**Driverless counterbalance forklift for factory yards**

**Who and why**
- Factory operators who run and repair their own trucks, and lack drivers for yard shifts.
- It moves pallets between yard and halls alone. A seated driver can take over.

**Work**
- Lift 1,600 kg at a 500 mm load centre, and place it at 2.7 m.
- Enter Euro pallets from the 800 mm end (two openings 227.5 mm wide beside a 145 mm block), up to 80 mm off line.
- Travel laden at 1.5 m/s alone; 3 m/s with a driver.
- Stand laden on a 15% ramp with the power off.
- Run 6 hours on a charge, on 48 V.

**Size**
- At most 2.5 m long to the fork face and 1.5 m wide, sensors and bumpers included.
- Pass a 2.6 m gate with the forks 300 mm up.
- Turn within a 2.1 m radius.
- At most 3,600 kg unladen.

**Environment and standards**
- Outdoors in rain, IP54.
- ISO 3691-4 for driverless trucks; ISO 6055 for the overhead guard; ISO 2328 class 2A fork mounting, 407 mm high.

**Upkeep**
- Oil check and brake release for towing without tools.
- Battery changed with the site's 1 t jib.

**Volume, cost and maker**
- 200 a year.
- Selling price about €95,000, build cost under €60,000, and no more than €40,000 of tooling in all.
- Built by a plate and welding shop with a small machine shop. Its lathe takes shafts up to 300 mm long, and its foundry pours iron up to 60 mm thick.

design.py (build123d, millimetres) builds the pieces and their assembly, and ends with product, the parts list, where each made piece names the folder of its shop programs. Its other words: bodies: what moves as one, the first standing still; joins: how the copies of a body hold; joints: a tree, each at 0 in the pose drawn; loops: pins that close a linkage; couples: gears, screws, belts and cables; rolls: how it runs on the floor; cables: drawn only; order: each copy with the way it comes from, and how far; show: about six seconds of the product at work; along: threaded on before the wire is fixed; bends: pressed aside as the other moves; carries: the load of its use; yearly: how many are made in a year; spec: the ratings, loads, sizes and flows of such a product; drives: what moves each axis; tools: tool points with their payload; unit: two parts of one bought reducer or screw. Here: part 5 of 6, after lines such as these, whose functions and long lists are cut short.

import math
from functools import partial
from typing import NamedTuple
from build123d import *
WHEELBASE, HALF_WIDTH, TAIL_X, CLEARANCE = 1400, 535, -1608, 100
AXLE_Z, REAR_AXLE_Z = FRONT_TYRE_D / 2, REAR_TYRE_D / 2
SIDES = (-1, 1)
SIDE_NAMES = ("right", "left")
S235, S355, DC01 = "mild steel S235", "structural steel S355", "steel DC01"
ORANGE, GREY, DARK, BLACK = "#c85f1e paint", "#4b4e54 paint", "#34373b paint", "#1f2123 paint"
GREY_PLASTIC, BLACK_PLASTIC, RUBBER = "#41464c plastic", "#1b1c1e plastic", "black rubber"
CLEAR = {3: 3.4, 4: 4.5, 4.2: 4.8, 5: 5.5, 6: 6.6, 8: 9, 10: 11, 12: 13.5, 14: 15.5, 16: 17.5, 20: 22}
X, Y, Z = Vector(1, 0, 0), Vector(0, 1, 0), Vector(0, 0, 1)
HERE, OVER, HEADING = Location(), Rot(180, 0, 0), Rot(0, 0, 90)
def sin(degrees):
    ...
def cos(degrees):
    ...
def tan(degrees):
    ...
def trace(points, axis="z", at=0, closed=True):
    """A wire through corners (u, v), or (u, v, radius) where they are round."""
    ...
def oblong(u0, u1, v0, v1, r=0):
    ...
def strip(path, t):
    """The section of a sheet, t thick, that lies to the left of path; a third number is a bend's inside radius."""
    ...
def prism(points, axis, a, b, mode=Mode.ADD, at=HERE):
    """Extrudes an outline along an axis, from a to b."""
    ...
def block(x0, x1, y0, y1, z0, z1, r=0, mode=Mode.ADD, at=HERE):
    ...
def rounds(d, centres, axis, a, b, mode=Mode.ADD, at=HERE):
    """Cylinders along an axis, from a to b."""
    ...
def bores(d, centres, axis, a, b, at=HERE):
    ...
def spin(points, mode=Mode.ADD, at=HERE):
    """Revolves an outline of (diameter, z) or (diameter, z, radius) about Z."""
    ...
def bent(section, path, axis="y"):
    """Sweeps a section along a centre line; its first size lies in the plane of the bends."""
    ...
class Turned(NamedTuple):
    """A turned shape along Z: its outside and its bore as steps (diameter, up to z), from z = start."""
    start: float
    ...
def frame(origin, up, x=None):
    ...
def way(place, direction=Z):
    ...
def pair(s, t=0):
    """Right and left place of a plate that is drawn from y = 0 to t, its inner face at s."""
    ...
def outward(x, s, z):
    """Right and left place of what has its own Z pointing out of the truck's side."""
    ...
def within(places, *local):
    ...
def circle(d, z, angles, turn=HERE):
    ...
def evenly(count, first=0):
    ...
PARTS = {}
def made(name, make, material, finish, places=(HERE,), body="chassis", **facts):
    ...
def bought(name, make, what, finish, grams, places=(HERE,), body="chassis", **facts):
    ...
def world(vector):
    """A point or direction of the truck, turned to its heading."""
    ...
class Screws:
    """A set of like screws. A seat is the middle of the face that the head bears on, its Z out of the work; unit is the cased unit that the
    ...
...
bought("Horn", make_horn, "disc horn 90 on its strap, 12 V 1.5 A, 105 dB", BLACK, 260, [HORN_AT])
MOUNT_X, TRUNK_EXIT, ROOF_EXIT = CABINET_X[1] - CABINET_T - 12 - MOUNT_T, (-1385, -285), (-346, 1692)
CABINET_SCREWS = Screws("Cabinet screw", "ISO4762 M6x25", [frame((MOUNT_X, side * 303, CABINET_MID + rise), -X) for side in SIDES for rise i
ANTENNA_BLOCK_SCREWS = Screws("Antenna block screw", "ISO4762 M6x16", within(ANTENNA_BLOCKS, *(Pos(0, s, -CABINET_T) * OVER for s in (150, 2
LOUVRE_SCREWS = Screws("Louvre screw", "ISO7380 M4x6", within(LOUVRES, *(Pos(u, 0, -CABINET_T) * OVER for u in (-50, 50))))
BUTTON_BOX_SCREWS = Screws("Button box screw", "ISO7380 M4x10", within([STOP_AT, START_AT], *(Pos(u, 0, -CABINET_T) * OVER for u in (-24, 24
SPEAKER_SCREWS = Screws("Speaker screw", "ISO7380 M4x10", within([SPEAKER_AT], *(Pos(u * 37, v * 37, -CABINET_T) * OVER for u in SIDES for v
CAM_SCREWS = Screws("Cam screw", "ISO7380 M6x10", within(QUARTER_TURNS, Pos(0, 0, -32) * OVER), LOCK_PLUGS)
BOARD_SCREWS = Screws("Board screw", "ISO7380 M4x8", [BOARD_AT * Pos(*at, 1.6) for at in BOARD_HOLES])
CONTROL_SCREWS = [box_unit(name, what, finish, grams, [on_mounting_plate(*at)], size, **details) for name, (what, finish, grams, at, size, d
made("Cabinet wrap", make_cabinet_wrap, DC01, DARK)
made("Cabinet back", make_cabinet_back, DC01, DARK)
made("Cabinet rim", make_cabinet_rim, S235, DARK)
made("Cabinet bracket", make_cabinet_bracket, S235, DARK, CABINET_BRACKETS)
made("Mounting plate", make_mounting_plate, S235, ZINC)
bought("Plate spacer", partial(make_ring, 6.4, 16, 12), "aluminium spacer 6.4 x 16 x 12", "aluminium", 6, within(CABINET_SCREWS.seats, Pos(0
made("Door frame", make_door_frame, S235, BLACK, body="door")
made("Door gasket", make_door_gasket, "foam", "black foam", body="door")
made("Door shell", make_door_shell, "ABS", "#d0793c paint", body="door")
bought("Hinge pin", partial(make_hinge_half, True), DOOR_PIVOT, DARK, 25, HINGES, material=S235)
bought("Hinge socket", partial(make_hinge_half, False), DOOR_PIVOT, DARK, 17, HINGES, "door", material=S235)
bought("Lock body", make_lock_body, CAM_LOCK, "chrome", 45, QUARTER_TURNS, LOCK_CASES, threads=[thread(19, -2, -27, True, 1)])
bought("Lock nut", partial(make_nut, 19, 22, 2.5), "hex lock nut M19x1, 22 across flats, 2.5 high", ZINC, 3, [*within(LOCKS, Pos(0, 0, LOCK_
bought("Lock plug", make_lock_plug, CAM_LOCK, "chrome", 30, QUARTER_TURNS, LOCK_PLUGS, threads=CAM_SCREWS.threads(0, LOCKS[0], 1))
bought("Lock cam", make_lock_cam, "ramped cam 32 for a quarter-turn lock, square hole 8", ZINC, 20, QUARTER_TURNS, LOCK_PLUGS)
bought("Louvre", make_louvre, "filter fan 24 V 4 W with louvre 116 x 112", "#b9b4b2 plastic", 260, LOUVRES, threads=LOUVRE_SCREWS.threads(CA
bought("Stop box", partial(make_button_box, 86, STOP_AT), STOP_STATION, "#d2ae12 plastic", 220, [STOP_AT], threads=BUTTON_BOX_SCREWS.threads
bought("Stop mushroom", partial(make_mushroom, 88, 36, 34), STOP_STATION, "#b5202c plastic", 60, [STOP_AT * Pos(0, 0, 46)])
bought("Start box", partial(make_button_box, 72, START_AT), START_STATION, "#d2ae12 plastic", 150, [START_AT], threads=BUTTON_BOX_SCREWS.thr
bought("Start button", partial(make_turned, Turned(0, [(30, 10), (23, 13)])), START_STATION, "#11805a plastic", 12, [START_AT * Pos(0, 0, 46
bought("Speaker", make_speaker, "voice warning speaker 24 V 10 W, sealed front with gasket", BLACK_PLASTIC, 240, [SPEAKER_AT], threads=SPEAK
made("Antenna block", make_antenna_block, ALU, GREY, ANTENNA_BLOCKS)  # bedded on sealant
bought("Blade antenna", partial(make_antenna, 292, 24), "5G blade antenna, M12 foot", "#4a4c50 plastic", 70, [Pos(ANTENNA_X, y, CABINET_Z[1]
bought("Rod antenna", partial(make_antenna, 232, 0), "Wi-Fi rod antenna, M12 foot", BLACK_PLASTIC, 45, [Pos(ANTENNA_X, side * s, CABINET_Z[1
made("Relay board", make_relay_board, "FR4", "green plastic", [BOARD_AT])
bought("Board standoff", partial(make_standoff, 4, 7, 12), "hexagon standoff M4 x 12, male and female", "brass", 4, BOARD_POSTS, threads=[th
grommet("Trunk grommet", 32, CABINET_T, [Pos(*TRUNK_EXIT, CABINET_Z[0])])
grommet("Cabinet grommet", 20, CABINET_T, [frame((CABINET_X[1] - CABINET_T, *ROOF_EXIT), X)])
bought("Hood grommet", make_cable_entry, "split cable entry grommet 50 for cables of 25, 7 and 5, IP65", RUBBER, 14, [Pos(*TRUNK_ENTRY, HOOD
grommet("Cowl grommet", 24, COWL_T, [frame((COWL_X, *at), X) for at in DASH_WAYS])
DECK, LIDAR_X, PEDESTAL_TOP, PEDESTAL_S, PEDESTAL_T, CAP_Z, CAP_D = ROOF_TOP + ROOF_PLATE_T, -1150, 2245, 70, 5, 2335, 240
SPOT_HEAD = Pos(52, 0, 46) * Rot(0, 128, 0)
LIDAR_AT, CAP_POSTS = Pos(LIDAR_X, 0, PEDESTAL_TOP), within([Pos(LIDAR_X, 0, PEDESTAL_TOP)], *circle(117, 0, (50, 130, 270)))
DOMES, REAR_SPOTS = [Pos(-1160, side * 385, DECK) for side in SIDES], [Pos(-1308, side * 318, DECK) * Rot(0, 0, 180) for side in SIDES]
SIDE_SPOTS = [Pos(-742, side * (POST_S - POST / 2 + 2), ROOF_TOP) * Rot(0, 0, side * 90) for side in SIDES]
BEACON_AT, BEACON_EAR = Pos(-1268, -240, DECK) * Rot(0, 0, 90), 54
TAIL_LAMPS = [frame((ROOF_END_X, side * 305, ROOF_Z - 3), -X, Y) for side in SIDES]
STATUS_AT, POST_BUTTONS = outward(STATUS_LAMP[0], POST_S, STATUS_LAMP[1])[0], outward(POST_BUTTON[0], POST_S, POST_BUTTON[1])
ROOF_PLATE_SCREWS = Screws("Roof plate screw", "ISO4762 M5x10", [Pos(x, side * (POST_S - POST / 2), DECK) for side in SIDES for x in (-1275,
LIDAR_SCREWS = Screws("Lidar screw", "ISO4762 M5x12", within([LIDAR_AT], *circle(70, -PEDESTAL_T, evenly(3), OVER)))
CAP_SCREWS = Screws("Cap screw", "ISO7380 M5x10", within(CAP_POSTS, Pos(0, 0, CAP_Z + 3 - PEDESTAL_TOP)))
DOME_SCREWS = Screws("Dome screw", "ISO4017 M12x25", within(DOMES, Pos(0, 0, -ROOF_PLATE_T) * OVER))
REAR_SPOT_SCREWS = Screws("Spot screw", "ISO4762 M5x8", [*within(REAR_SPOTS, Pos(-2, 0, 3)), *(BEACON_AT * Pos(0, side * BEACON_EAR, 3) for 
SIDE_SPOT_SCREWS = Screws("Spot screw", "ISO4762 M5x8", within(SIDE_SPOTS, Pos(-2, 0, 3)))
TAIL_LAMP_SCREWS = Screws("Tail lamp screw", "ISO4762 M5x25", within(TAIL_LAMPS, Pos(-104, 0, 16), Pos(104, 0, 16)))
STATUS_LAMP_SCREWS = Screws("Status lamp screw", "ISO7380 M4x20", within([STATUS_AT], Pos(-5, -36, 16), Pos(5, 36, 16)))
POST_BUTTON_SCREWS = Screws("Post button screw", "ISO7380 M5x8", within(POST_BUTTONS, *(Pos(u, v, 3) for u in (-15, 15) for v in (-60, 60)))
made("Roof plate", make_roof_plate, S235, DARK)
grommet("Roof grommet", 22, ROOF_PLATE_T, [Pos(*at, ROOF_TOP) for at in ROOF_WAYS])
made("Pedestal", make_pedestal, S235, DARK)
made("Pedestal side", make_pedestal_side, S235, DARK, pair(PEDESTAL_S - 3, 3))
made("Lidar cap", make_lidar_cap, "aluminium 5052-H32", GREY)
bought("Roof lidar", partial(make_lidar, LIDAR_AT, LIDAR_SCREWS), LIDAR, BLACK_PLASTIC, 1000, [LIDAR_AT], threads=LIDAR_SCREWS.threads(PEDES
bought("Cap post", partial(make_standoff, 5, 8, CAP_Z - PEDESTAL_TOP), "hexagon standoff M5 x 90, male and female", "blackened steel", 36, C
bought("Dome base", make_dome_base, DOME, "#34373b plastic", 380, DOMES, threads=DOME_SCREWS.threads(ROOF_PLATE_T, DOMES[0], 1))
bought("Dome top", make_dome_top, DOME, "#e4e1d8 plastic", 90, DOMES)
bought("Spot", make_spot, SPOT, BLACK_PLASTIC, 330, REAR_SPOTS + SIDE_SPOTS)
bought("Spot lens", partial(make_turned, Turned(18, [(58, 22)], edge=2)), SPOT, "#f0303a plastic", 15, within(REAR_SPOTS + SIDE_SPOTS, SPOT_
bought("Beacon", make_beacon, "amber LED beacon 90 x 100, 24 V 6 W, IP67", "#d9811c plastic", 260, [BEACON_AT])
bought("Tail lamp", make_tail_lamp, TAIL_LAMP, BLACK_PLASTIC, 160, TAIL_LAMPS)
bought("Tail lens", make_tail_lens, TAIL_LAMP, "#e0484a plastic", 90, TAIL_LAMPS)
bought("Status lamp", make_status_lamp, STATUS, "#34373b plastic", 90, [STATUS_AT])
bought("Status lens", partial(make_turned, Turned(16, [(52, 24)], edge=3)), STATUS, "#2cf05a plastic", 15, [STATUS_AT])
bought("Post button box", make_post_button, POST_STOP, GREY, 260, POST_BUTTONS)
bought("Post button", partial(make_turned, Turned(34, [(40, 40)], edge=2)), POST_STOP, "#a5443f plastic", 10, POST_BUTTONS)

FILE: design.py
SIDE_CAMERA_SCREWS = box_unit("Side camera", "surround view camera 12 V 3 W", BLACK_PLASTIC, 210, [Pos(-1075, side * 478, DECK) * Rot(0, 0, turn) for side, turn in zip(SIDES, (0, 180))], (84, 36, 62), "ISO4762 M4x8", ports=2)
ROOF_JUNCTION_SCREWS = box_unit("Roof junction", "harness junction box, IP67, 10 ways", BLACK_PLASTIC, 190, [Pos(-1078, -402, ROOF_TOP) * OVER], (90, 70, 56), "ISO4762 M4x8")
PROJECTOR_SCREWS = box_unit("Line projector", "LED warning line projector, red, 24 V 18 W", "#2b2d30 paint", 620, outward(-868, POST_S, ROOF_Z + 10), (176, 56, 34), "ISO4762 M5x10")

# ================================================================ corner scanners, ultrasonic sensors and bumper
SCANNER_Z, SCANNER_REACH, SCANNER_HALF, SCANNER_W, SCANNER_T = 340, 173, 62, 150, 5
SCANNER_PLACES = [Pos(CORNER_X, side * CORNER_S, SCANNER_Z) * Rot(0, 0, 180 - side * 45) * Pos(CORNER_R - 11, 0, 0) * Rot(0, WEIGHT_DRAFT, 0) for side in SIDES]
SONAR_FEET = [Pos(TAIL_X + TAIL_R, 0, 385) * Rot(0, 0, 180 - side * 16.5) * Pos(TAIL_R - (PARTING_Z - 385) * tan(WEIGHT_DRAFT), 0, 0) * Rot(0, WEIGHT_DRAFT, 0) * turn for side, turn in zip(SIDES, (HERE, OVER))]
BAND_Z, BAND_H, BAND_T, BAND_APEX, BAND_JOINT, BAND_FRONT = 170, 50, 8, -1780, -1165, -320
BAND_S = HALF_WIDTH + BAND_T / 2
BUMPER_CABLE_HOLE, SKIRT_SONAR, PLATE_SONAR = (-1196, 250), (-362, 342), (-1272, 358)


def bumper_line(out, front):
    half = [(BAND_APEX - out, 150 + out * tan(9), 945 + out), (-1655 - out * tan(36), BAND_S + out, 300 + out), (front, BAND_S + out)]
    return [(x, -y, *r) for x, y, *r in reversed(half)] + half


def scanner_deck(start):
    return [(start, -SCANNER_W / 2), (SCANNER_REACH + SCANNER_W / 2, -SCANNER_W / 2, SCANNER_W / 2), (SCANNER_REACH + SCANNER_W / 2, SCANNER_W / 2, SCANNER_W / 2), (start, SCANNER_W / 2)]


def make_scanner_hood():
    top = SCANNER_HALF + SCANNER_T
    with BuildPart() as hood:
        prism(strip([(30, top), (0, top, 5), (0, -top)], SCANNER_T), "y", -SCANNER_W / 2, SCANNER_W / 2)
        prism(scanner_deck(30), "z", SCANNER_HALF, top)
        SCANNER_BRACKET_SCREWS.clear(SCANNER_PLACES[0])
    return hood.part


def make_scanner_shelf():
    with BuildPart() as shelf:
        prism(scanner_deck(SCANNER_T), "z", -SCANNER_HALF - SCANNER_T, -SCANNER_HALF)
        SCANNER_SCREWS.clear(SCANNER_PLACES[0])
    return shelf.part


def make_scanner_gusset():
    with BuildPart() as plate:
        prism([(SCANNER_T, -SCANNER_HALF), (150, -SCANNER_HALF), (150, 14 - SCANNER_HALF), (25, 45), (SCANNER_T, 45)], "y", -SCANNER_T / 2, SCANNER_T / 2)
    return plate.part


def make_scanner():
    with BuildPart() as scanner:
        Turned(0, [(124, 22), (112, 40), (102, 118)], edge=2).turn()
        for place in circle(124, 12, range(-80, 81, 20)):  # status lights
            rounds(5, [(0, 0)], "x", -1, 1.5, at=place)
        SCANNER_SCREWS.tap(SCANNERS[0])
    return scanner.part


def make_sonar_bracket():
    with BuildPart() as bracket:
        prism(strip([(0, 20), (0, -24, 4), (36, -24, 4), (36, -100)], 4), "z", -42, 42)
        bores(12, [(-64, 0)], "x", 30, 45)
        SONAR_BRACKET_SCREWS.clear(SONAR_FEET[0])
        TAIL_SONAR_SCREWS.tap(SONAR_FEET[0])
    return bracket.part


def make_sonar():
    with BuildPart() as sonar:
        block(-28, 28, -28, 28, 0, 4, r=3)
        spin([(0, 4), (32, 4), (30, 16), (24, 16), (24, 13), (0, 13)])
        bores(CLEAR[4], SONAR_HOLES, "z", 0, 4)
    return sonar.part


def make_bumper_plate():
    top = BAND_Z + BAND_H / 2
    with BuildPart() as plate:
        prism([(BAND_JOINT, top), (BAND_JOINT, 422, 4), (-1240, 422, 4), (-1240, 395, 4), (-1306, 395, 4), (-1310, 285, 120), (-1385, top + 10), (-1385, top), (-1312, top),
               (-1284, 300, 30), (-1262, 322, 10), (-1240, 322, 6), (-1240, top)], "y", 0, BAND_T)
        bores(BUMPER_HOLE_D, [BUMPER_CABLE_HOLE], "y", 0, BAND_T)
        BUMPER_PLATE_SCREWS.clear(BUMPER_PLATES[0])
        PLATE_SONAR_SCREWS.tap(BUMPER_PLATES[0], BAND_T)
    return plate.part


def make_tail_band():
    with BuildPart() as band:
        bent(Face(trace(oblong(-BAND_T / 2, BAND_T / 2, -BAND_H / 2, BAND_H / 2))), bumper_line(0, BAND_JOINT), "z")
        TAIL_EYE_SCREWS.tap(Pos(0, 0, BAND_Z))
    return band.part


def make_side_band():
    with BuildPart() as band:
        prism(oblong(BAND_JOINT + 1, BAND_FRONT, BAND_Z - BAND_H / 2, BAND_Z + BAND_H / 2), "y", 0, BAND_T)
        SIDE_BAND_SCREWS.clear(BUMPER_PLATES[0])
    return band.part


def make_safety_edge():
    with BuildPart() as edge:
        bent(Face(trace([(0, -21), (12, -21), (12, -17), (36, -15, 14), (36, 15, 14), (12, 17), (12, 21), (0, 21)])), bumper_line(BAND_T / 2, BAND_FRONT), "z")
        SIDE_BAND_SCREWS.cut(14, 0, Pos(0, 0, BAND_Z), -5)
    return edge.part


def make_tail_eye():
    with BuildPart() as eye:
        block(-30, 30, -20, 60, 0, 4, r=4)
        block(-30, 30, 50, 100, -22, 22, r=5)
        rounds(14, [(0, 0)], "y", 100, 140)
        TAIL_EYE_SCREWS.clear(TAIL_EYE_AT)
    return eye.part


SCANNERS, BUMPER_PLATES = within(SCANNER_PLACES, Pos(SCANNER_REACH, 0, -SCANNER_HALF)), pair(HALF_WIDTH, BAND_T)
SONAR_HOLES = [(u * 21, v * 21) for u in SIDES for v in SIDES]
SKIRT_SONARS, PLATE_SONARS = outward(SKIRT_SONAR[0], HALF_WIDTH, SKIRT_SONAR[1]), outward(PLATE_SONAR[0], HALF_WIDTH + BAND_T, PLATE_SONAR[1])
TAIL_SONARS, TAIL_EYE_AT = within(SONAR_FEET, frame((40, -64, 0), X, Y)), frame((BAND_APEX + BAND_T / 2 + 0.48, 0, BAND_Z), X, Y)
SCANNER_BRACKET_SCREWS = Screws("Scanner bracket screw", "ISO4762 M10x25", within(SCANNER_PLACES, *(frame((SCANNER_T, u, v), X) for u in (-28, 28) for v in (-30, 30))), finish="blackened steel")
SCANNER_SCREWS = Screws("Scanner screw", "ISO4762 M5x16", within(SCANNERS, *circle(90, -SCANNER_T, evenly(3), OVER)))
SONAR_BRACKET_SCREWS = Screws("Sonar bracket screw", "ISO4762 M6x16", within(SONAR_FEET, *(frame((4, 0, v), X) for v in (-25, 25))))
SKIRT_SONAR_SCREWS, PLATE_SONAR_SCREWS, TAIL_SONAR_SCREWS = (Screws("Sonar screw", "ISO7380 M4x8", within(places, *(Pos(*at, 4) for at in SONAR_HOLES)))
                                                             for places in (SKIRT_SONARS, PLATE_SONARS, TAIL_SONARS))
BUMPER_PLATE_SCREWS = Screws("Bumper plate screw", "ISO4762 M8x16", [frame((x, side * (HALF_WIDTH + BAND_T), z), Y * side) for side in SIDES for x in (-1223, -1180) for z in (213, 306, 402)], finish="blackened steel")
SIDE_BAND_SCREWS = Screws("Side band screw", "ISO7380 M6x16", [frame((x, side * (HALF_WIDTH + BAND_T), BAND_Z), Y * side) for side in SIDES for x in (-1100, -740, -380)])

TAIL_EYE_SCREWS = Screws("Tail eye screw", "ISO4762 M5x12", within([TAIL_EYE_AT], Pos(-18, 0, 4), Pos(18, 0, 4)))

made("Scanner hood", make_scanner_hood, S235, DARK, SCANNER_PLACES)
made("Scanner shelf", make_scanner_shelf, S235, DARK, SCANNER_PLACES)
made("Scanner gusset", make_scanner_gusset, S235, DARK, within(SCANNER_PLACES, Pos(0, -68, 0), Pos(0, 68, 0)))
bought("Scanner", make_scanner, "safety laser scanner 270 degrees, 24 V 8 W, two OSSD", "#2a2c2f plastic", 1200, [*SCANNERS, FRONT_SCANNER_AT], threads=SCANNER_SCREWS.threads(SCANNER_T, SCANNERS[0], 3))
made("Sonar bracket", make_sonar_bracket, S235, DARK, SONAR_FEET)
bought("Sonar", make_sonar, "ultrasonic sensor with square flange, 12 V", "#34373b plastic", 45, SKIRT_SONARS + PLATE_SONARS + TAIL_SONARS)
made("Bumper plate", make_bumper_plate, S235, DARK, BUMPER_PLATES)
grommet("Bumper grommet", BUMPER_HOLE_D, SKIRT_T + BAND_T, outward(BUMPER_CABLE_HOLE[0], SKIRT_IN, BUMPER_CABLE_HOLE[1]))
made("Tail band", make_tail_band, S235, BLACK, [Pos(0, 0, BAND_Z)])
made("Side band", make_side_band, S235, BLACK, BUMPER_PLATES)
bought("Safety edge", make_safety_edge, "pressure-sensitive safety edge 42 x 36, EPDM, 8k2, self-adhesive, cut to length", RUBBER, 2600, [Pos(0, 0, BAND_Z)], material="rubber EPDM")
bought("Tail eye", make_tail_eye, "reversing photocell on a foot, 24 V", "#55524c plastic", 180, [TAIL_EYE_AT])

# ================================================================ joins and order of assembly
def on_side(names, side):
    """All of them; with side 0 or 1, the right or the left half."""
    return names if side is None else names[side * len(names) // 2:(side + 1) * len(names) // 2]

def every(name, side=None):
    """The copies of a piece."""
    return on_side([f"{name}-{k + 1}" for k in range(len(PARTS[name].places))], side)


def copies(what, side=None):
    """Copies from a piece's name, a copy's name or a list of either; {side} stands for Right or Left."""
    if not isinstance(what, str):
        return [name for item in what for name in copies(item, side)]
    if "{side}" in what:
        return [what.format(side=SIDE_NAMES[k].title()) + "-1" for k in ((0, 1) if side is None else (side,))]
    return every(what, side if len(PARTS[what].places) > 1 else None) if what in PARTS else [what]


def join(kind, a, b):
    """Joins each copy of a to the copy of b that it stands at, in their order."""
    a, b = copies(a), copies(b)
    count = max(len(a), len(b))
    return [[a[k * len(a) // count], b[k * len(b) // count], kind] for k in range(count)]


weld, press, glue = (partial(join, kind) for kind in ("weld", "press", "glue"))


def put(what, *moves, side=None):
    """One step; the moves lead from its place outward."""
    step = {"put": copies(what, side)}
    if len(moves) == 1:
        step.update({"from": world(moves[0].normalized()), "travel": round(moves[0].length)})
    elif moves:
        step["path"] = [world(move) for move in moves]
    return [step]


def place_of(copy):
    name, _, number = copy.rpartition("-")
    return PARTS[name].places[int(number) - 1]


def axial(what, travel, side=None):
    """Puts copies in along their own Z; those that point alike share a step."""
    ways = {}
    for copy in copies(what, side):
        ways.setdefault(tuple(round(v, 5) + 0.0 for v in way(place_of(copy))), []).append(copy)
    return [step for direction, names in ways.items() for step in put(names, Vector(direction) * travel)]


def fasten(*sets, side=None):
    return [step for screws in sets for step in axial(on_side(screws.copies, side), screws.length + 3)]


def sideways(screws):
    """Screws that are brought in from the truck's sides: the first half of them from the right."""
    return [step for k, side in enumerate(SIDES) for step in put(on_side(screws.copies, k), way(screws.seats[-k]) * (screws.length + 3), Y * side * 150)]


def above(z, names, over=True):
    return [name for name in names if (place_of(name).position.Z > z) == over]


def both(what, travel):
    """Puts a pair in from the two sides."""
    return [step for k, side in enumerate(SIDES) for step in put(what, Y * side * travel, side=k)]


def group(name, *steps):
    return [{"group": name, "steps": [step for some in steps for step in some]}]


JOINS = [
    # frame: MAG fillet welds; each cheek's step is butt-welded to the belly plate's edge, across a root gap of 2
    *weld(["Rear bulkhead", "Front bulkhead", "Cheek", "Tank wrap", "Cross member", "Tank rear", "{side} skirt"], "Belly plate"), *weld(["Cheek", "Tilt bracket", "Cover bracket", "Floor bracket", "{side} skirt"], "Front bulkhead"),
    *weld(["{side} skirt", "Bridge plate", "Bridge gusset", "Post bracket", "Post gusset", "Splash plate", "Hinge lug", "Strut lug"], "Rear bulkhead"), *weld("Bridge gusset", "Bridge plate"), *weld("Post gusset", "Post bracket"),
    *weld(["Cross member", "Tank rear"], "Tank wrap"), *weld("Cheek", "Cross member"), *weld("Fender", "{side} skirt"), *weld("Fender bracket", "Cheek"), *weld("Fender bracket", "Fender"),
    *weld(["Fender", "Cowl rib"], "Cowl"), *weld("Cowl rib", "Fender"), *weld("Column tube", ["Column foot", "Column head"]),
    *(j for name in ("Lead grommet", "Way grommet") for j in join("snap", name, ["Rear bulkhead", "Front bulkhead"])), *join("snap", "Service cap", "Floor plate"),
    *weld("Valve cover side", "Valve cover"), *join("snap", "Valve cover cap", "Valve cover side"), *glue("Lid seal", "Lid"), *glue("Floor mat", "Floor plate"), *glue("Step mat", "{side} sill"),
    ["Tow pin-1", "Counterweight-1", "rests"], *weld("Suction pipe", "Tank rear"),
    *press("Strainer", "Suction pipe"), *press("Bus bar cover", "Bus bar"), *press("Link bar cover", "Link bar"), *weld(["Hinge ear", "Strut ear"], "Hood"), *glue("Hood seal", "Lid"),
    # drives and steering
    *press("Pivot ring", "Gear housing"), *press("Reducer ring", "Gear housing"), *press("Hub cup", "Gear housing"), *press("Hub seal", "Gear housing"), *press("Hub cone", "Wheel shaft"), *press("Rotor seal", "Motor housing"), *press("Lead bush", "Motor housing"),
    *press("Stator", "Motor housing"), *press("Rotor", "Rotor shaft"), *press("Motor bearing inner ring", "Rotor shaft"), *press("Rotor key", "Rotor shaft"), *join("clamp", "Encoder hub", "Rotor shaft"),
    *weld("Kingpin", "Steering leg"), *press("Rear axle", "Steering leg"), *press("Kingpin dowel", "Kingpin housing"), *press(["Kingpin cup", "Lower kingpin cup", "Kingpin seal", "Gear hub seal"], "Kingpin housing"),
    *press(["Kingpin cone", "Lower kingpin cone"], "Kingpin"), *glue("Well seal", "Bridge plate"),
    *join("clamp", "Angle sensor hub", "Kingpin"), *press("Rear cup", "Rear hub"), *press("Inner rear cup", "Rear hub"), *press("Rear seal", "Rear hub"), *press("Hub cap", "Rear hub"),
    # mast and carriage
    *weld("Mast foot", "{side} outer rail"), *weld("Mast foot", "Ram seat"), *weld("Ram saddle", "{side} outer rail"), *press("Cap sleeve", "Mast foot"), *[j for tie in ("Ram seat", "Anchor tie", "Top band") for j in weld("{side} outer rail", tie)],
    *weld(["Tie rib", "Tie gusset"], "Anchor tie"), *weld("Tie gusset", "Tie rib"), *weld("Tie gusset", "{side} outer rail"), *weld("Rail doubler", "{side} outer rail"), *weld("Lug bridge", "Rail doubler"), *weld("Lug bridge", "Tilt lug"),
    *[j for tie in ("Inner tie-1", "Inner tie-2", "Head plate") for j in weld("{side} inner rail", tie)], *weld("Sheave hanger", "Head plate"), *weld("Rod seat", "Sheave hanger"), *weld("Rod seat", "{side} inner rail"),
    *weld("Head gusset", "Head plate"), *weld("Head gusset", "Sheave hanger"), *weld("Head gusset", "Rod seat"),
    *weld("Sheave pin", "Sheave hanger"), *weld(every("Roller stub")[:4], "{side} inner rail"), *weld(every("Roller stub")[4:], "Roller plate"), *press("Roller inner ring", "Roller stub"),
    *press("Sheave bearing outer ring", "Sheave"), *press("Sheave bearing inner ring", "Sheave pin"),
    *weld(["Roller plate", "Shift lug"], "Carriage plate"), *weld("Chain lug", "Roller plate"), *weld(["Shift bar", "Rod lug"], "Fork plate"), *weld(["Slide channel-2", "Slide channel-1"], "Shift bar"),
    *join("snap", "Fork pin", "Fork"),
    *weld(["Backrest rail", "Backrest bar"], "Backrest hoop"), *weld("Backrest bar", "Backrest rail"), *weld("Backrest stiffener", "Backrest hoop"),
    # guard and cab
    *[j for tie in ("Roof beam", "Roof rear plate", "Brow tie", "Roof strut-1", "Roof strut-2") for j in weld("{side} front post", tie)], *weld("{side} rear post", "Roof rear plate"), *weld("{side} rear post", "Rear foot"),
    *weld("Front foot", "{side} front post"), *[j for tie in ("Roof beam", "Brow tie", "Roof strut-1", "Roof strut-2") for j in weld("Slat", tie)], *weld("Grab handle", "Left front post"), *weld("Lamp guard", "{side} front post"), *weld("Visor", "Brow tie"),
    *weld("Cabinet bracket", "{side} rear post"), *glue("Dash end", "Left dash panel"), *join("snap", "Display", "Display pod"),
    *press("Handwheel", "Helm shaft"),  # a spline and a nut under the wheel's cap
    *join("snap", "Lamp switch", "Switch panel"), *join("snap", "Stalk", "Column shroud"), *join("snap", "Key switch", "Column cowl"),
    # autonomy kit
    *weld(["Cabinet back", "Cabinet rim", "Hinge pin"], "Cabinet wrap"), *weld("Hinge socket", "Door frame"), *glue(["Door shell", "Door gasket"], "Door frame"),  # the shell by an elastic polyurethane bead
    *[j for name, sheet in (("Trunk", "Cabinet wrap"), ("Cabinet", "Cabinet back"), ("Hood", "Hood"), ("Cowl", "Cowl"), ("Roof", "Roof plate")) for j in join("snap", f"{name} grommet", sheet)],
    *weld("Pedestal side", "Pedestal"), *weld(["Pedestal", "Pedestal side"], "Roof plate"), *weld("Scanner shelf", "Scanner hood"), *weld("Scanner gusset", "Scanner hood"), *weld("Scanner gusset", "Scanner shelf"),
    *glue("Spot lens", "Spot"), *glue("Status lens", "Status lamp"), *glue("Tail lens", "Tail lamp"), *join("snap", "Bumper grommet", "{side} skirt"), *weld("Bumper plate", "Tail band"), *glue("Safety edge", ["Tail band", "Side band"])]


def drive_unit(k):
    side, out = SIDE_NAMES[k], Y * SIDES[k]
    inner, outer = 2 * k + 1, 2 * k + 2
    step = partial(put, side=k)
    return [
        *group(f"{side} rotor", step("Rotor shaft"), step("Rotor", out * 200), step([f"Motor bearing {ring} ring-{inner}" for ring in ("inner", "outer")], out * -100),
               step([f"Motor bearing {ring} ring-{outer}" for ring in ("inner", "outer")], out * 60), step("Rotor key", X * 15)),
        *group(f"{side} motor", step("Motor housing"), step("Stator", out * -150), step(f"@{side} rotor", out * -210), step("Rotor seal", out * 40), axial("Lead bush", 20, k),
               step("Preload spring", out * -85), step("End shield", out * -100), fasten(SHIELD_SCREWS, side=k),
               step(["Brake body", "Brake disc"], out * -80), fasten(BRAKE_SCREWS, side=k), step(["Encoder case", "Encoder hub"], out * -25), fasten(ENCODER_SCREWS, side=k)),
        *group(f"{side} drive", step("Gear housing"), step("Pivot ring", out * -60), step(f"Hub cup-{inner}", out * -120), step(f"Hub cup-{outer}", out * 45), step(f"Hub cone-{outer}", out * 45),
               step("Hub seal", out * 20), step("Wheel shaft", out * 165), step(f"Hub cone-{inner}", out * -120), step("Hub nut", out * -100),
               step(["Reducer ring", "Reducer carrier", "Reducer sun"], out * -95), step(f"@{side} motor", out * -40), fasten(TIE_SCREWS, side=k), axial(on_side(GEAR_PLUGS, k), 15)),
        *step(f"@{side} drive", X * 250), *put(above(AXLE_Z - 1, every("Flange screw", k)), out * -38, Z * 150, X * 400), *put(above(AXLE_Z - 1, every("Flange screw", k), False), out * -38, Z * -250)]


def rear_hub(k):
    side, out = SIDE_NAMES[k], Y * SIDES[k]
    step = partial(put, side=k)
    return [*group(f"{side} rear hub", step("Rear hub"), step("Inner rear cup", out * -40), step("Rear cup", out * 50), step("Inner rear cone", out * -40), step("Rear seal", out * -15)),
            *step(f"@{side} rear hub", out * 100), *step("Rear cone", out * 50), *step("Rear washer", out * 30), *step("Rear nut", out * 30), *step("Hub cap", out * 15)]


def sheave(k):
    side, inward = SIDE_NAMES[k], Y * -SIDES[k]
    rings = [[f"Sheave bearing {ring} ring-{2 * k + n}" for ring in ("inner", "outer")] for n in (1, 2)]
    return [*group(f"{side} sheave", put("Sheave", side=k), put(rings[0], inward * -25), put("Sheave spacer", inward * 55, side=k), put(rings[1], inward * 50)),
            *put(f"@{side} sheave", inward * 45, X * 200), *put("Sheave washer", inward * 35, side=k), *put("Sheave screw", inward * 55, side=k)]


def fork(k):
    name = f"{SIDE_NAMES[k]} fork"
    return [*group(name, put("Fork", side=k), put("Tip sensor", X * 60, side=k), put("Heel switch", Y * -SIDES[k] * 30, side=k), fasten(HEEL_SCREWS, side=k)),
            *put(f"@{name}", Y * SIDES[k] * 350), *put("Fork pin", Z * 50, side=k)]


def scanner(k):
    name, out = f"{SIDE_NAMES[k]} scanner bracket", way(SCANNER_PLACES[k], X)
    return [*group(name, put("Scanner hood", side=k), put("Scanner shelf", out * 260, side=k), put("Scanner gusset", out * 260, side=k)), *put(f"@{name}", out * 60), *fasten(SCANNER_BRACKET_SCREWS, side=k),
            *put(f"Scanner-{k + 1}", out * 150), *fasten(SCANNER_SCREWS, side=k), *put("Sonar bracket", way(SONAR_FEET[k], X) * 60, side=k), *fasten(SONAR_BRACKET_SCREWS, side=k)]


def anchors(k):
    """The chains' two anchors on the mast (0) or the carriage (1), each set between two nuts."""
    nuts = every("Anchor nut", k)
    return [*put(nuts[::2], Z * 30), *put("Chain anchor", Z * 75, side=k), *put(nuts[1::2], Z * -40)]


def rollers(which):
    rings = zip(every("Roller")[which], every("Roller inner ring")[which])
    return [*axial(every("Roller stub")[which], 40), *axial(every("Roller shim")[which], 40),
            *(step for both_rings in rings for step in put(both_rings, way(place_of(both_rings[0])) * 40)),
            *(step for names in (every("Thrust shim"), every("Thrust pad"), THRUST_SCREWS.copies) for step in axial(names[which], 25))]


def with_screws(*sets):
    return [step for screws in sets for step in axial(screws.unit, 100) + fasten(screws)]


def unit(names, travel):
    """Bought units of several parts, each put in along its own Z."""
    return [step for parts in zip(*map(every, names)) for step in put(parts, way(place_of(parts[0])) * travel)]


UP_COLUMN, STUBS_OF_MAST, STUBS_OF_CARRIAGE = way(COLUMN_AT), slice(0, 4), slice(4, None)
ORDER = [
    # frame
    *put("Belly plate"), *put(["Rear bulkhead", "Front bulkhead"], Z * 50), *put(["Splash plate", "Strut lug"], X * 50), *put("Hinge lug", X * -120), *put("Cheek", X * 450), *put("Tilt bracket", X * 250), *put(["Cross member", "Tank rear"], Z * 450), *put("Tank wrap", Z * 450), *put("Suction pipe", X * -85, Z * 600),
    *both("Fender bracket", 200), *both("{side} skirt", 100), *both("Fender", 200), *put("Cowl", Z * 200), *put("Cowl rib", Z * 400), *put("Bridge plate", X * -200), *put("Bridge gusset", X * -350), *put("Post bracket", X * -200), *put("Post gusset", X * -200),
    *put("Strainer", X * 13, Y * 85, X * -27, Z * 450), *put("Tank gasket", Z * 20), *put("Tank cover", Z * 20), *axial(every("Cover screw")[:-2], 13),
    *put(["Cover bracket", "Floor bracket"], Z * 300), *axial(TANK_PLUG, 15), *axial(["Lead grommet", "Way grommet"], 25),
    # drives and steering
    *drive_unit(0), *drive_unit(1),
    *group("front scanner", put("Scanner tray"), put("Scanner-3", Z * -30), fasten(FRONT_SCANNER_SCREWS)), *put("@front scanner", X * 400), *fasten(TRAY_SCREWS),
    *group("kingpin", put("Steering leg"), put("Kingpin", Z * 30), put("Rear axle", Y * 180)),
    *group("steering head", put("Kingpin housing"), put("Kingpin dowel", Z * 100), put("Lower kingpin cup", Z * -50), put("Kingpin cup", Z * 40), put("Lower kingpin cone", Z * -50), put("Kingpin seal", Z * -20),
           put("@kingpin", Z * -220), put("Kingpin cone", Z * 130), put("Gear hub seal", Z * 110)),
    *put("@steering head", Z * -220), *fasten(KING_HOUSING_SCREWS), *axial(KING_NIPPLE, 10), *put("Steering gear", Z * 120), *put("Kingpin nut", Z * 70), *put("Pillar", Z * 150),
    *group("steering drive", put("Steering plate"), put(["Steering motor", "Steering motor shaft"], Z * 90), fasten(GEARMOTOR_SCREWS), put("Steering pinion", Z * -50), put("Pinion washer", Z * -20), fasten(PINION_SCREW)),
    *put("@steering drive", Z * 350), *fasten(PILLAR_SCREWS), *put(["Angle sensor", "Angle sensor hub"], Z * 40), *fasten(ANGLE_SENSOR_SCREWS),
    *rear_hub(0), *rear_hub(1), *both(["Rear rim", "Rear tyre"], 120), *fasten(REAR_WHEEL_BOLTS),
    # hydraulics and counterweight
    *put("Pump motor", X * 15, Z * 750), *fasten(PUMP_SCREWS), *put("Front junction", X * 30, Z * 600), *fasten(FRONT_JUNCTION_SCREWS), *put("Horn", X * 30, Z * 400), *fasten(HORN_SCREW),
    *put(["Filler", "Return filter"], Z * 250), *fasten(FILLER_SCREWS, FILTER_SCREWS),
    *[step for k in (0, 1) for step in put(["Tilt barrel", "Tilt rod"], way(TILTERS[k], X) * 650, side=k)], *axial(every("Tilt pin")[:2], 75), *fasten(BASE_PIN_SCREWS),
    *put("Well seal", X * -170),
    *group("counterweight", put("Counterweight"), *(put([every(name)[2 * k:2 * k + 2] for name in ("Upper ballast", "Lower ballast")], X * 400) for k in range(BALLAST_LAYERS)), axial("Ballast bolt", 370)),
    *put("@counterweight", X * -500), *fasten(WEIGHT_BOLTS),
    # mast
    *group("inner mast", put("Inner tie-1"), put("{side} inner rail", X * 50), put("Inner tie-2", X * -50), put("Head plate", X * -50), put("Sheave hanger", X * -150), put("Rod seat", X * -150), put("Head gusset", X * -50),
           axial("Sheave pin", 30), rollers(STUBS_OF_MAST), sheave(0), sheave(1), put("Encoder hood", Z * 30), put("Height encoder", Z * 100), fasten(ENCODER_HOOD_SCREWS)),
    *group("fork frame", put("Fork plate"), put("Shift bar", X * -50), put("Rod lug", X * -60), put("Slide channel", X * -80), axial(SHIFT_NIPPLES, 10), with_screws(CAMERA_SCREWS)),
    *group("carriage", put("Carriage plate"), put("Roller plate", X * -50), put("Chain lug", X * -150), put("Shift lug", X * 60), rollers(STUBS_OF_CARRIAGE),
           axial("Pad shim", 40), with_screws(SHIFT_ENCODER_SCREWS), axial("Slide pad", 40), fasten(PAD_SCREWS), anchors(1), put(["Shift barrel", "Shift rod"], X * 60), fasten(SHIFT_BASE_BOLT),
           put("@fork frame", Y * -1100), fasten(SHIFT_ROD_BOLT)),
    *group("mast", put("Ram seat"), put("{side} outer rail", X * 50), put("Mast foot", X * -150), put("Ram saddle", X * -120), put("Anchor tie", X * -120), put("Tie gusset", X * -120), put("Tie rib", X * -30),
           put("Top band", X * -280), both("Rail doubler", 30), both("Lug bridge", 50), both("Tilt lug", 30),
           with_screws(INCLINOMETER_SCREWS), anchors(0), *(put(["Lift barrel", "Lift rod"], Z * 1800, side=k) for k in (0, 1)),
           both("{side} ram clamp", 120), fasten(BARREL_SCREWS, CLAMP_SCREWS), put("@inner mast", Z * 1950), sideways(ROD_SCREWS), fasten(CARRIAGE_STOPS), put("@carriage", Z * -900),
           put("Cap sleeve", X * -20)),
    *({**step, "turn": {"at": world(Z * AXLE_Z), "axis": world(Y), "angle": 180}} for step in put("Pivot cap", X * 200)), *put("@mast", X * 400), *put("Cap bolt", X * -212, Z * -450), *axial(every("Tilt pin")[2:], 75), *fasten(EYE_PIN_SCREWS), *fork(0), *fork(1),
    *group("backrest", put("Backrest hoop"), put(["Backrest rail", "Backrest stiffener"], X * -100), put("Backrest bar", X * 100)), *put("@backrest", Z * 450), *fasten(BACKREST_BOLTS),
    # floor, dash and guard
    *put("Right sill", Z * 200, Y * -400), *put("Left sill", Z * 20, Y * 250), *fasten(FLOOR_SCREWS), *axial("Step mat", 20), *axial("Cowl grommet", -20),
    *put("Valve block", X * 100, Z * 200), *fasten(VALVE_SCREWS), *axial("Load sensor", 20), *group("valve cover", put("Valve cover"), both("Valve cover side", 30), axial("Valve cover cap", 10), put("Lever blank", Z * -30), axial(every("Cover screw")[-2:], 13)), *put("@valve cover", Z * 300), *fasten(VALVE_COVER_SCREWS),
    *group("column", put("Column tube"), axial("Column head", 30), put("Column foot", X * 30)), *put("@column", X * -100, Z * 300), *fasten(COLUMN_SCREWS),
    *put("Column cowl", X * -200, Y * 700), *group("pod", put("Display pod"), axial("Display", 40)), *put("@pod", X * -40, Z * 200), *fasten(TRIM_SCREWS),
    *group("switch panel", put("Switch panel"), axial("Lamp switch", 40)), *group("left dash", put("Left dash panel"), put("Dash end", Y * 20)), *put("@switch panel", X * -70, Z * 200), *put("@left dash", X * -70, Z * 200), *fasten(DASH_SCREWS),
    *put("Column shroud", UP_COLUMN * 400), *axial("Shroud washer", 50), *fasten(SHROUD_SCREWS), *axial(["Stalk", "Key switch"], 35), *unit(["Helm", "Helm shaft"], 60), *fasten(HELM_SCREWS), *axial("Handwheel", 50),
    *group("guard", put("Roof beam"), both("{side} front post", 50), axial("Front foot", -40), put("Roof rear plate", Z * -40), put("Slat", Z * 60), axial("Brow tie", 60), put("Roof strut", Z * -60), put("{side} rear post", Z * -40),
           put("Rear foot", Z * -40), put("Grab handle", way(POST_BACK, X) * -60), both("Lamp guard", 30), axial("Visor", 60), put("Cabinet bracket", X * -80)),
    *put("@guard", Z * 1700), *sideways(FRONT_FOOT_BOLTS), *sideways(REAR_FOOT_BOLTS), *both(["Front rim", "Front tyre"], 180), *fasten(FRONT_WHEEL_BOLTS),
    # battery and power panel go in under the finished guard, the way they are changed
    *put("Battery", Z * 470, Y * 1200), *put(BATTERY_BOLTS.copies, X * 38, Z * 300),
    *group("power panel", put("Power plate"), with_screws(*POWER_SCREWS), put(["Bus bar", "Link bar"], X * -30), fasten(TERMINAL_SCREWS), put(["Bus bar cover", "Link bar cover"], X * -30)),
    *put("@power panel", Z * 270, X * 200, Y * 1200), *put(POWER_PLATE_SCREWS.copies, X * -23, Z * 300), *sideways(PANEL_SCREWS),
    *group("seat and hood", put("Hood"), put(["Hinge ear", "Strut ear"], Z * -30), axial("Hood grommet", 20), put(["Lock body-3", "Lock plug-3"], Z * 50), axial("Lock nut-3", -30),
           put(["Seat", "Seat back"], Z * 50), fasten(SEAT_SCREWS), axial(["Belt buckle", "Belt reel"], 30), fasten(BELT_BOLTS), put(["Armrest", "Armrest stop button"], Y * -100), fasten(ARMREST_SCREWS)),
    *put("@seat and hood", Z * 55, X * 105, Y * -1100), *put("Lock cam-3", Z * -6, X * -40, Y * 500), *put("Cam screw-3", Z * -13, Y * 500), *(step for k in (0, 1) for step in put(f"Hood pin-{k + 1}", Y * -SIDES[k] * 30, X * -30, Z * 100)),
    *both(["Strut tube", "Strut rod"], 150), *axial(every("Hood pin")[2:], 25),
    *group("left side", put("Left panel"), axial("Charging socket", -30), fasten(SOCKET_SCREWS)), *put("Right panel", Y * -80), *put("@left side", Y * 120),
    *group("lid", put("Lid"), put("Lid seal", Z * -20), put("Hood seal", X * 20)), *put("Lid spacer", Z * 60), *put("@lid", Z * 80), *put("Sealing washer", Z * 30), *put("Lid washer", Z * 30), *fasten(LID_SCREWS), *put("Tow pin", Z * 420),
    # lamps and roof kit
    *axial("Indicator", 60), *axial("Head lamp", 60), *axial("Mirror", -40), *fasten(INDICATOR_SCREWS, HEAD_LAMP_SCREWS, MIRROR_SCREWS),
    *unit(["Tail lamp", "Tail lens"], 80), *unit(["Status lamp", "Status lens"], 40), *unit(["Post button box", "Post button"], 40), *fasten(TAIL_LAMP_SCREWS, STATUS_LAMP_SCREWS, POST_BUTTON_SCREWS),
    *group("roof kit", put("Roof plate"), axial("Roof grommet", 20), put("Pedestal", Z * 30), both("Pedestal side", 30), put("Roof lidar", Z * 40), fasten(LIDAR_SCREWS), put("Cap post", Z * 100), put("Lidar cap", Z * 30), fasten(CAP_SCREWS),
           unit(["Dome base", "Dome top"], 40), fasten(DOME_SCREWS), with_screws(ROOF_JUNCTION_SCREWS)),
    *put("@roof kit", Z * 80), *fasten(ROOF_PLATE_SCREWS), *unit(["Spot", "Spot lens"], 60), *axial("Beacon", 30), *fasten(REAR_SPOT_SCREWS, SIDE_SPOT_SCREWS), *with_screws(SIDE_CAMERA_SCREWS, PROJECTOR_SCREWS),
    # cabinet
    *group("cabinet", put("Cabinet wrap"), put("Cabinet back", X * 30), put("Cabinet rim", X * -30), put("Hinge pin", Y * 30), put("Antenna block", Z * 30), put("Antenna block screw", Z * -45, X * -150), put(["Blade antenna", "Rod antenna"], Z * 30),
           axial("Louvre", 50), unit(["Stop box", "Stop mushroom"], 40), unit(["Start box", "Start button"], 40), axial("Speaker", 40), *(put("Louvre screw", Y * -side * 50, X * -150, side=k) for k, side in enumerate(SIDES)), put("Button box screw", Y * 50, X * -150), fasten(SPEAKER_SCREWS), axial("Trunk grommet", -20), axial("Cabinet grommet", 20)),
    *group("controls", put("Mounting plate"), with_screws(*CONTROL_SCREWS), axial("Board standoff", 30), axial("Relay board", 30), fasten(BOARD_SCREWS)),
    *put("@cabinet", X * -250), *put("Plate spacer", X * -150), *put("@controls", X * -150), *fasten(CABINET_SCREWS),

    *group("door", put("Door frame"), put("Hinge socket", Y * 30), put("Door shell", X * -30), put("Door gasket", X * 20), unit(["Lock body", "Lock plug"], 50)[:2],
           *(axial(every(name)[:2], travel) for name, travel in (("Lock nut", -30), ("Lock cam", -20), ("Cam screw", 13)))),
    *put("@door", Z * 45, X * -100),  # it is hung open and then locked
    # scanners and bumper
    *scanner(0), *scanner(1), *group("tail bumper", put("Tail band"), put("Bumper plate", Z * 50)), *put("@tail bumper", Z * -260, X * -700), *fasten(BUMPER_PLATE_SCREWS), *axial("Bumper grommet", 25), *both("Side band", 30), *fasten(SIDE_BAND_SCREWS),
    *axial("Sonar", 30), *fasten(SKIRT_SONAR_SCREWS, PLATE_SONAR_SCREWS, TAIL_SONAR_SCREWS), *axial("Tail eye", 40), *fasten(TAIL_EYE_SCREWS), *put("Safety edge", X * -1600),
    # the floor's middle plate goes in last, as it comes out first
    *group("floor", put("Floor plate"), axial("Floor mat", 20), axial("Service cap", 20), axial("Pedal", 30), fasten(PEDAL_SCREWS)), *put("@floor", Z * 20, Y * 1000), *axial("Hand screw", 15)]


# Charging socket > 70 mm2 > 48 V, 450 Ah battery with its own fuse and BMS > contactor 400 A > link bar > fuse block; the frame carries no current:
#   355 A, 70 mm2 and bus bars: three inverters 350 A > three single cores, silicone, 180 C, to each motor; each inverter's timed current limit is set to guard its leads:
#     25 mm2, good for 140 A as bundled, to each traction motor (95 A, 240 A for 10 s); 50 mm2, good for 225 A, to the pump motor (220 A for the 10 s of a lift)
#   60 A, 10 mm2: steering driver > steering motor (20 A) with its encoder, and the kingpin's angle sensor
#   15 A, taken ahead of the contactor: trunk > terminal rail > both converters
# 24 V, 20 A (18.8 with all on): computer, controllers, switch, fans, speaker, three scanners, spots, beacon, projectors, display, helm, armrest, mast, shift and load sensors,
#   and the relay board (6 A), which alone feeds the valve coils, the contactor's coil and the brakes
# 12 V, 10 A: lidar, receiver, router, cameras, ultrasonic sensors, pedals, horn, road lamps through the three lamp switches
# Wheel encoders and winding thermistors go by the front junction to their inverters; all drivers, angle and length sensors and the BMS share the CAN pair of each harness.
# Stop chain: cabinet, armrest and both post buttons, safety edge, scanners and the charging socket's interlock > safety controller > relay board. A stop is of category 1 (IEC 60204-1):
#   at once: K1 and K2 take the current off the valve coils, so that nothing lifts, lowers, tilts or shifts; the pump stops, and the inverters bring the truck down the ramp of the table below, still steered;
#   at standstill, or as soon as the wheels leave that ramp: K3 and K4 drop the contactor and both brakes, whose coils are clamped at 33 V and let go in 50 ms.
#   The four relays are force-guided and switch on 11-14; their break contacts 21-22 and the contactor's mirror contact must all report back before a reset.
# Each brake also has its own switch on the board: it is set at every standstill, with pump and steering alive, and released only when its motor has torque.
#   Both brakes give 8.5 kN: 0.17 g laden, and they hold the laden truck on 17%.
# The safety controller's limits, from wheel encoders, steering angle, height encoder, inclinometer and load sensor; the ramp holds for starting and for every stop:
#     forks and mast                               speed     ramp       forward tilt   with 1680 kg the rear wheels lift at, and a brake drop overturns it from
#     to 500, unladen or tilted back 3 or more     1.7 m/s   1.2 m/s2   none laden     2.0 m/s2, which the brakes' 1.7 do not reach
#     to 500, laden and tilted back less           0.2       0.6        6.5            1.33      0.35 m/s
#     500 to 1500                                  0.2       0.5        1 laden        1.0       0.34
#     above 1500                                   0.1       0.3        1 laden        0.56      0.24
#   The forks rise or tilt into another row only once the truck is down to that row's speed.
#   A load is weighed at rest, just off the ground; above 1680 kg (131 bar) it can only be set down again. The service key lets a 110% test load rise, with the brakes set.
#   0.3 m/s while carriage or pallet is low enough to hide the front scanner, when the tip sensors look ahead.
#   3.6 m/s in the first row only with a driver seated and his belt buckled. Speed and steering angle limit each other to 0.2 g sideways (12 degrees at 3.6 m/s, 43 at 1.7); unladen, it rolls over at 0.38 g.
POWER_LEAD, CHAIN_STEEL = "#d9661a plastic", "blackened steel"


def cable(d, *route, finish=RUBBER, radius=None):
    """A run through corners, bent to 3.3 diameters; a name in the route is the body that carries what follows."""
    body, corners = "chassis", []
    for item in route:
        if isinstance(item, str):
            body = item
        else:
            corners.append((body, Vector(item)))
    ways = [(b - a).normalized() for (_, a), (_, b) in zip(corners, corners[1:])]
    through = [(*corners[0], ways[0])]
    for (body, corner), a, b in zip(corners[1:], ways, ways[1:]):
        run = (radius or 3.3 * d) * tan(a.get_angle(b) / 2)
        through += [(body, point, heading) for point, heading in ((corner - a * run, a), (corner + b * run, b)) if (point - through[-1][1]).length > 1 and (point - corners[-1][1]).length > 1 and (run > 1 or heading is a)]
    through.append((*corners[-1], ways[-1]))
    return {"d": d, "finish": finish, "through": [[body, world(point), world(heading)] for body, point, heading in through]}


def oil_hose(d, *route):
    """Compact hose SAE 100R17, 210 bar, bent to 5 diameters: DN5, DN8 and DN10 are 11, 14 and 16 across, and allow inner radii of 45, 55 and 65."""
    return cable(d, *route, radius=5 * d)


def on(place, x=0, y=0, z=0):
    return (place * Pos(x, y, z)).position


def over_sheave(y, r):
    top = SHEAVE_Z + r
    return ["inner mast", (SHEAVE_X - r, y, top), (SHEAVE_X + r, y, top), "carriage"]


def phases(d, *route):
    """Three cores side by side: each corner of the route is the middle one's, and the way across to the next."""
    return [cable(d, *(Vector(corner) + across * k for corner, across in route), finish=POWER_LEAD) for k in (-1, 0, 1)]


def motor_leads():
    """Three rows of cores, pump, right motor, left motor: up out of the inverters, down the battery's left side and in through the cheek."""
    (rear_y, rear_z), (front_y, front_z), bay, runs = *LEAD_WAYS, -1222, []
    for row, d, y in zip((-1, 0, 1), (PUMP_CORE, TRACTION_CORE, TRACTION_CORE), INVERTER_Y[::-1]):
        step, pitch = 12.5 * row, d + 0.5
        route = [*(((bay, *at), X * pitch) for at in ((y - 25, POWER_Z + 75), (y - 25, 800 + step), (417 + step, 800 + step), (417 + step, 668 + step / 4))), ((bay, rear_y + step, rear_z), (X + Z * 0.9) * pitch),
                 ((-1090, rear_y + step, rear_z), Z * pitch), *((at, (Z + X / 3) * pitch) for at in ((-950, front_y + step, 535), (-640, front_y + step, front_z))), ((-440 + step, front_y + step, front_z - 4), Z * pitch)]
        if row < 0:
            route += [((-440 + step, 300, front_z - 4), Z * pitch), (on(PUMP_AT, -25, 285, 225), Z * pitch)]
        else:
            side, x, y = SIDES[row], -143 + 1.6 * step, 302 + step
            radial, across = Vector(cos(LEAD_ANGLE), 0, sin(LEAD_ANGLE)), Vector(sin(LEAD_ANGLE), 0, -cos(LEAD_ANGLE)) * LEAD_PITCH
            entry = Vector(0, side * LEAD_S, AXLE_Z)
            route += [*((at, Z * pitch) for at in ((-440 + step, y, front_z - 4), (-230, y, 372), (x, y, 372), (x, side * LEAD_S + 90, 372))), (entry + radial * (x + 8) / radial.X, across), (entry + radial * 72, across)]
        runs += phases(d, *route)
    return runs


def power_leads():
    (plus, minus), lead, top = LEADS_Y, partial(cable, finish=POWER_LEAD), LEADS_Z

    def loop(d, x, start, end, **more):
        """From the top of one unit to the top of its neighbour; each end is (y, z)."""
        top = max(start[1], end[1]) + 3.5 * d + 4
        return cable(d, (x, *start), (x, start[0], top), (x, end[0], top), (x, *end), **more)

    def charging(d, n, **more):
        """The n-th core from the socket's side, round to the plug on the battery."""
        y, z, x, over = 470 + 3 * n, 652 + 18 * n, CHARGE_PLUG[0] - 25 + 22 * n, BELLY_TOP + BATTERY[2] + 25
        return cable(d, (CHARGE_PLUG[0] - 33, y, z), (-810 + 17 * n, y, z), (-810 + 17 * n, y, over), (x, y - 75, over), (x, CHARGE_PLUG[1], over), **more)

    return [lead(14, (-1110, plus, top), (-1215, plus, top), (-1215, plus, 721)), loop(4, -1242, (-362, 721), (-325, 726), finish=POWER_LEAD),
            lead(14, (-1222, -276, 726), (-1222, -276, 776), (-1222, -150, 776), (-1222, -27, 725)),
            lead(14, (-1070, -305, top - 15), (-1070, minus, top), (-1200, minus, top), (-1200, minus, 680), (-1200, -27, 665)),
            loop(7, -1207, (-272, 726), (-222, 731), finish=POWER_LEAD), lead(7, (-1200, -27, 630), (-1200, -172, 630)),
            lead(10, (-1200, -172, 705), (-1215, -135, 705), (-1238, -122, 705)), cable(5, (-1217, -195, 625), (-1400, -175, 615), (-1412, -60, 583), (-1405, -22, 583)),
            *(charging(14, n, finish=POWER_LEAD) for n in (0, 1)), charging(5, 2),  # plus, minus, and the interlock's pilot
            cable(5, (-1110, -392, top - 6), (-1128, -388, top - 6), (-1145, plus, top - 9), (-1183, plus, top - 9), (-1183, -330, 765), (-1183, -330, 726)),  # BMS and interlock, to the trunk
            loop(5, -1196, (-270, 726), (-236, 731)), cable(5, (-1205, -172, 612), (-1205, -27, 612)), *(loop(5, -1205, (y + 50, 741), (y + 95, 741)) for y in INVERTER_Y[:2])]  # CAN and enable


def chassis_harness():
    box, over_tank, load_sensor = FRONT_WALL_X + 40, TANK_TOP + 14, on(VALVES_AT * LOAD_SENSOR_PORT, z=37)
    column_y, column_z = DASH_WAYS[2]
    armrest, seat = ((TRUNK_ENTRY[0] + u, TRUNK_ENTRY[1] + v) for _, (u, v) in ENTRY_CABLES[1:])
    runs = [cable(25, (TRUNK_EXIT[0], TRUNK_EXIT[1], 1137), (TRUNK_EXIT[0], TRUNK_EXIT[1], 965), (*TRUNK_ENTRY, 935), (*TRUNK_ENTRY, 726)),
            cable(12, (-1205, -302, 606), (-1205, -302, 563), (-1205, -465, 563), (-1205, -465, 250), (-445, -465, 250), (-480, -250, 280), (-500, -200, 450), (-500, -78, 470), (-500, -69, 470)),
            cable(7, "hood", on(ARMREST_AT, -150, -15, 130), on(ARMREST_AT, -150, -15, 60), (*armrest, 880), (*armrest, 810), "chassis", (*armrest, 726)),
            cable(5, "hood", on(SEAT_AT, -190, -110, 7), (-1150, -110, 835), (-1150, seat[1], 856), (*seat, 856), (*seat, 810), "chassis", (*seat, 726)),
            cable(4, load_sensor + X * 8, load_sensor + X * 50, (-420, -262, 745), (-420, -262, 716)),
            cable(8, (box, -55, 470), (-440, -55, 470), (-452, -228, 530), (-452, -228, 610), (-420, -262, 650), (-420, -262, 684)),
            cable(6, (box, 55, 470), (-300, column_y - 3, 472), (COWL_X + 30, column_y - 3, 490), (COWL_X + 30, column_y - 3, column_z), (-175, column_y - 3, column_z), on(COLUMN_AT, 0, 0, COLUMN_START + 30), on(HEAD_AT, z=-30), on(HEAD_AT, z=6)),
            cable(4, (FRONT_WALL_X + 24, 70, 470), on(HORN_AT, -62, 45, 24)),
            cable(3, "hood", on(BELT_ENDS[0], 17, 64, 4), on(BELT_ENDS[0], 20, -70, 4), on(SEAT_AT, 14, -200, 116))]
    for side, pedal in zip(SIDES, PEDALS):
        runs += [cable(6, (box, side * 30, over_tank), (-110, side * 35, over_tank), (-45, side * 35, 330), (-33, side * 35, 294)),
                 cable(5, (box, side * 10, over_tank), (-110, side * 9, over_tank), (-50, side * 9, 300), (-15, side * 9, 249)),
                 cable(5, (box, side * 25, 478), (-400, side * 25, 478), on(pedal, z=-45), on(pedal))]
    for d, y0, (y, z), end in zip((7, 6), (-56, -42), DASH_WAYS, (on(DISPLAY_AT, z=-28), on(SWITCHES[1], z=-28))):
        runs.append(cable(d, (box, y0, 452), (-300, y0, 470), (-150, y0 * 1.6, 500), (COWL_X + 35, max(y, -280), 545), (COWL_X + 35, y, z), (-150, y, z), end))
    runs += [cable(3, on(STALK_AT, z=-30), on(COLUMN_AT, 0, -33, 420), on(COLUMN_AT, 0, -42, 505), on(HEAD_AT, 0, -42, 26), on(HEAD_AT, 0, -28, 26)),
             cable(4, (box, 62, 462), (-300, column_y + 4, 472), (COWL_X + 30, column_y + 4, 490), (COWL_X + 30, column_y + 4, column_z), (-195, column_y + 4, column_z), (-195, 52, column_z + 15), on(KEY_AT, z=-52), on(KEY_AT, z=-30))]
    runs += [cable(4, on(a, 0, 11, -20), on(b, 0, -11, -20)) for a, b in zip(SWITCHES, SWITCHES[1:])]
    return runs


def bumper_leads():
    (x, z), runs = BUMPER_CABLE_HOLE, []
    for k, side in enumerate(SIDES):
        feed = ([(-1230, -320, 606), (-1230, -320, 570), (-1228, -462, 570), (-1226, -462, 320), (x - 4, -480, z - 3)],
                [(-1190, -280, 606), (-1190, -280, 558), (-1176, -450, 558), (-1176, -450, 385), (-1176, 440, 385), (x - 4, 470, z - 3)])[k]
        scanner, way_z = partial(on, SCANNER_PLACES[k]), (292, 272)[k]
        runs += [cable(9, *feed, (x - 4, side * 576, z - 3), (-1300, side * 572, 232), (-1405, side * 562, 236), scanner(45, -side * 125, 0), scanner(62, -side * 70, 42), scanner(80, 0, 35), scanner(122, 0, 30)),
                 cable(5, scanner(124, side * 15, 45), scanner(50, side * 30, 50), scanner(18, side * 100, 48), on(SONAR_FEET[k], 14, 20, 0) - Z * 52, on(SONAR_FEET[k], 14, -50, 0) - Z * 52, on(SONAR_FEET[k], 14, -64, 0), on(TAIL_SONARS[k])),
                 cable(5, (FRONT_WALL_X + 15, side * 70, 420), (-508, side * 200, 385), (-500, side * 280, 330), (-472, side * 335, way_z), (-472, side * 395, way_z), (-400, side * 450, way_z), (SKIRT_SONAR[0] + 3, side * 495, SKIRT_SONAR[1] - 2), on(SKIRT_SONARS[k], 3)),
                 cable(5, on(PLATE_SONARS[k], 0, side * 28, 2), (-1272, side * 550, 305), (-1288, side * 552, 255), (x - 25, side * 558, z + 14), (x + 2, side * 555, z + 8), (x + 4, side * 505, z + 8), (x + 4, side * 474, z + 12),
                       (-470, side * 474, z + 12), (-400, side * 490, z + 16), (SKIRT_SONAR[0] - 3, side * 490, SKIRT_SONAR[1]), on(SKIRT_SONARS[k], -3))]
    eye, edge = partial(on, TAIL_EYE_AT), BAND_Z + BAND_H / 2 + 4
    return runs + [cable(5, on(SCANNERS[0], -10, -50, 60), on(SCANNERS[0], -10, -95, 60), (-1688, -432, edge + 6), (-1722, -330, edge), (-1755, -215, edge), (-1771, -110, edge), (-1775, -45, edge), eye(0, 175, 0) - Y * 45, eye(0, 175, 0), eye(0, 140, 0)),
                   cable(4, (x + 40, -HALF_WIDTH - 14, edge - 8), (x + 40, -HALF_WIDTH - 20, z - 20), (x + 7, -HALF_WIDTH - 22, z - 5), (x + 7, -440, z - 5), (-1250, -455, z + 30), (-1246, -455, 585), (-1245, -325, 585), (-1245, -325, 606))]


def roof_leads():
    box, under = ROOF_TOP - 56, ROOF_UNDER - 12
    runs = [cable(13, (-1385, -254, 1173), (-1385, -254, ROOF_EXIT[1]), (-1385, *ROOF_EXIT), (-1288, *ROOF_EXIT), (-1288, -461, ROOF_EXIT[1]), (-1245, -461, 1925), (-1112, -422, 1925), (-1112, -422, box)),
            cable(4, on(STATUS_AT), on(STATUS_AT, z=-20), (-1305, -REAR_POST_S, 1680), (-1322, -REAR_POST_S, 1450), on(POST_BUTTONS[0], 0, 12, -20), on(POST_BUTTONS[0], 0, 2)),
            cable(4, on(POST_BUTTONS[1], 0, 2), on(POST_BUTTONS[1], 0, 12, -20), (-1302, REAR_POST_S, 1060), (REAR_POST_FOOT[0], REAR_POST_S, 800), (-1256, REAR_POST_S, 700), (-1268, 420, 690), (-1262, 420, 776),
                  (-1262, -10, 776), (-1180, -10, 776), (-1180, -280, 776), (-1182, -280, 726)),
            cable(4, on(POST_BUTTONS[0], 0, -2), on(POST_BUTTONS[0], 0, -12, -20), (-1302, -REAR_POST_S, 1060), (REAR_POST_FOOT[0], -REAR_POST_S, 800), (-1256, -REAR_POST_S, 700), (-1268, -420, 690), (-1275, -320, 690), (-1253, -320, 690)),
            cable(7, (-1114, -372, box), (-1114, -372, 1950), (-1114, -58, 1950), (-1135, -30, ROOF_TOP), (LIDAR_X, 0, 2200), on(LIDAR_AT))]
    for k, side in enumerate(SIDES):
        def start(n):
            """The n-th way of this side, down out of the junction box and across under the roof."""
            x, y, z = -1092 + 12 * n, (-425, -385)[k], box - 22 - (4 - n) * 6 * (1 - k)
            return [(x, y, box), (x, y, z)] + [(x, 300, z)] * k

        runs += [cable(4, *start(0), (-1150, side * 290, box - 60), (-1160, side * 290, DECK + 25), (-1160, side * 368, DECK + 25)),
                 cable(5, *start(1), (-1166, side * 284, box - 10), (-1163, side * 286, DECK + 18), (-1250, side * 318, DECK + 15), on(REAR_SPOTS[k] * SPOT_HEAD, z=-85), on(REAR_SPOTS[k] * SPOT_HEAD, z=-38)),
                 cable(5, on(REAR_SPOTS[k], 16, 0, 4), on(REAR_SPOTS[k], 58, 0, 4), (-1366, side * 318, ROOF_Z - 42), (-1300, side * 305, ROOF_Z - 52), on(TAIL_LAMPS[k], 0, 0, 8) - Z * 27),
                 cable(5, *start(2), (-985, side * 420, box - 32), (-985, side * 420, DECK + 31), (-1065, side * 420, DECK + 31), (-1065, side * 460, DECK + 31)),
                 cable(6, *start(3), (-960, side * 445, box - 24), (-930, side * 530, under - 18), (-930, side * 530, ROOF_Z - 18)),
                 cable(5, (-780, side * 527, ROOF_Z + 34), (-760, side * 520, ROOF_TOP + 22), on(SIDE_SPOTS[k], 12, -side * -14, 16)),
                 cable(6, *start(4), (-900, side * 450, under - 6), (-640, side * 450, under - 6), (-480, side * 450, 1905), (-395, side * 450, 1790), (-300, side * 450, 1745), on(INDICATORS[k], -30, 0, 60)),
                 cable(5, on(INDICATORS[k], z=50) - Z * 38, (-200, side * 460, 1640), on(HEAD_LAMPS[k], -24, 0, 50))]
    return [*runs, cable(4, (-1104, -400, box), (-1104, -400, box - 30), (-1156, -284, box - 30), (-1156, -284, DECK + 12), on(BEACON_AT, -32, -32, 12))]
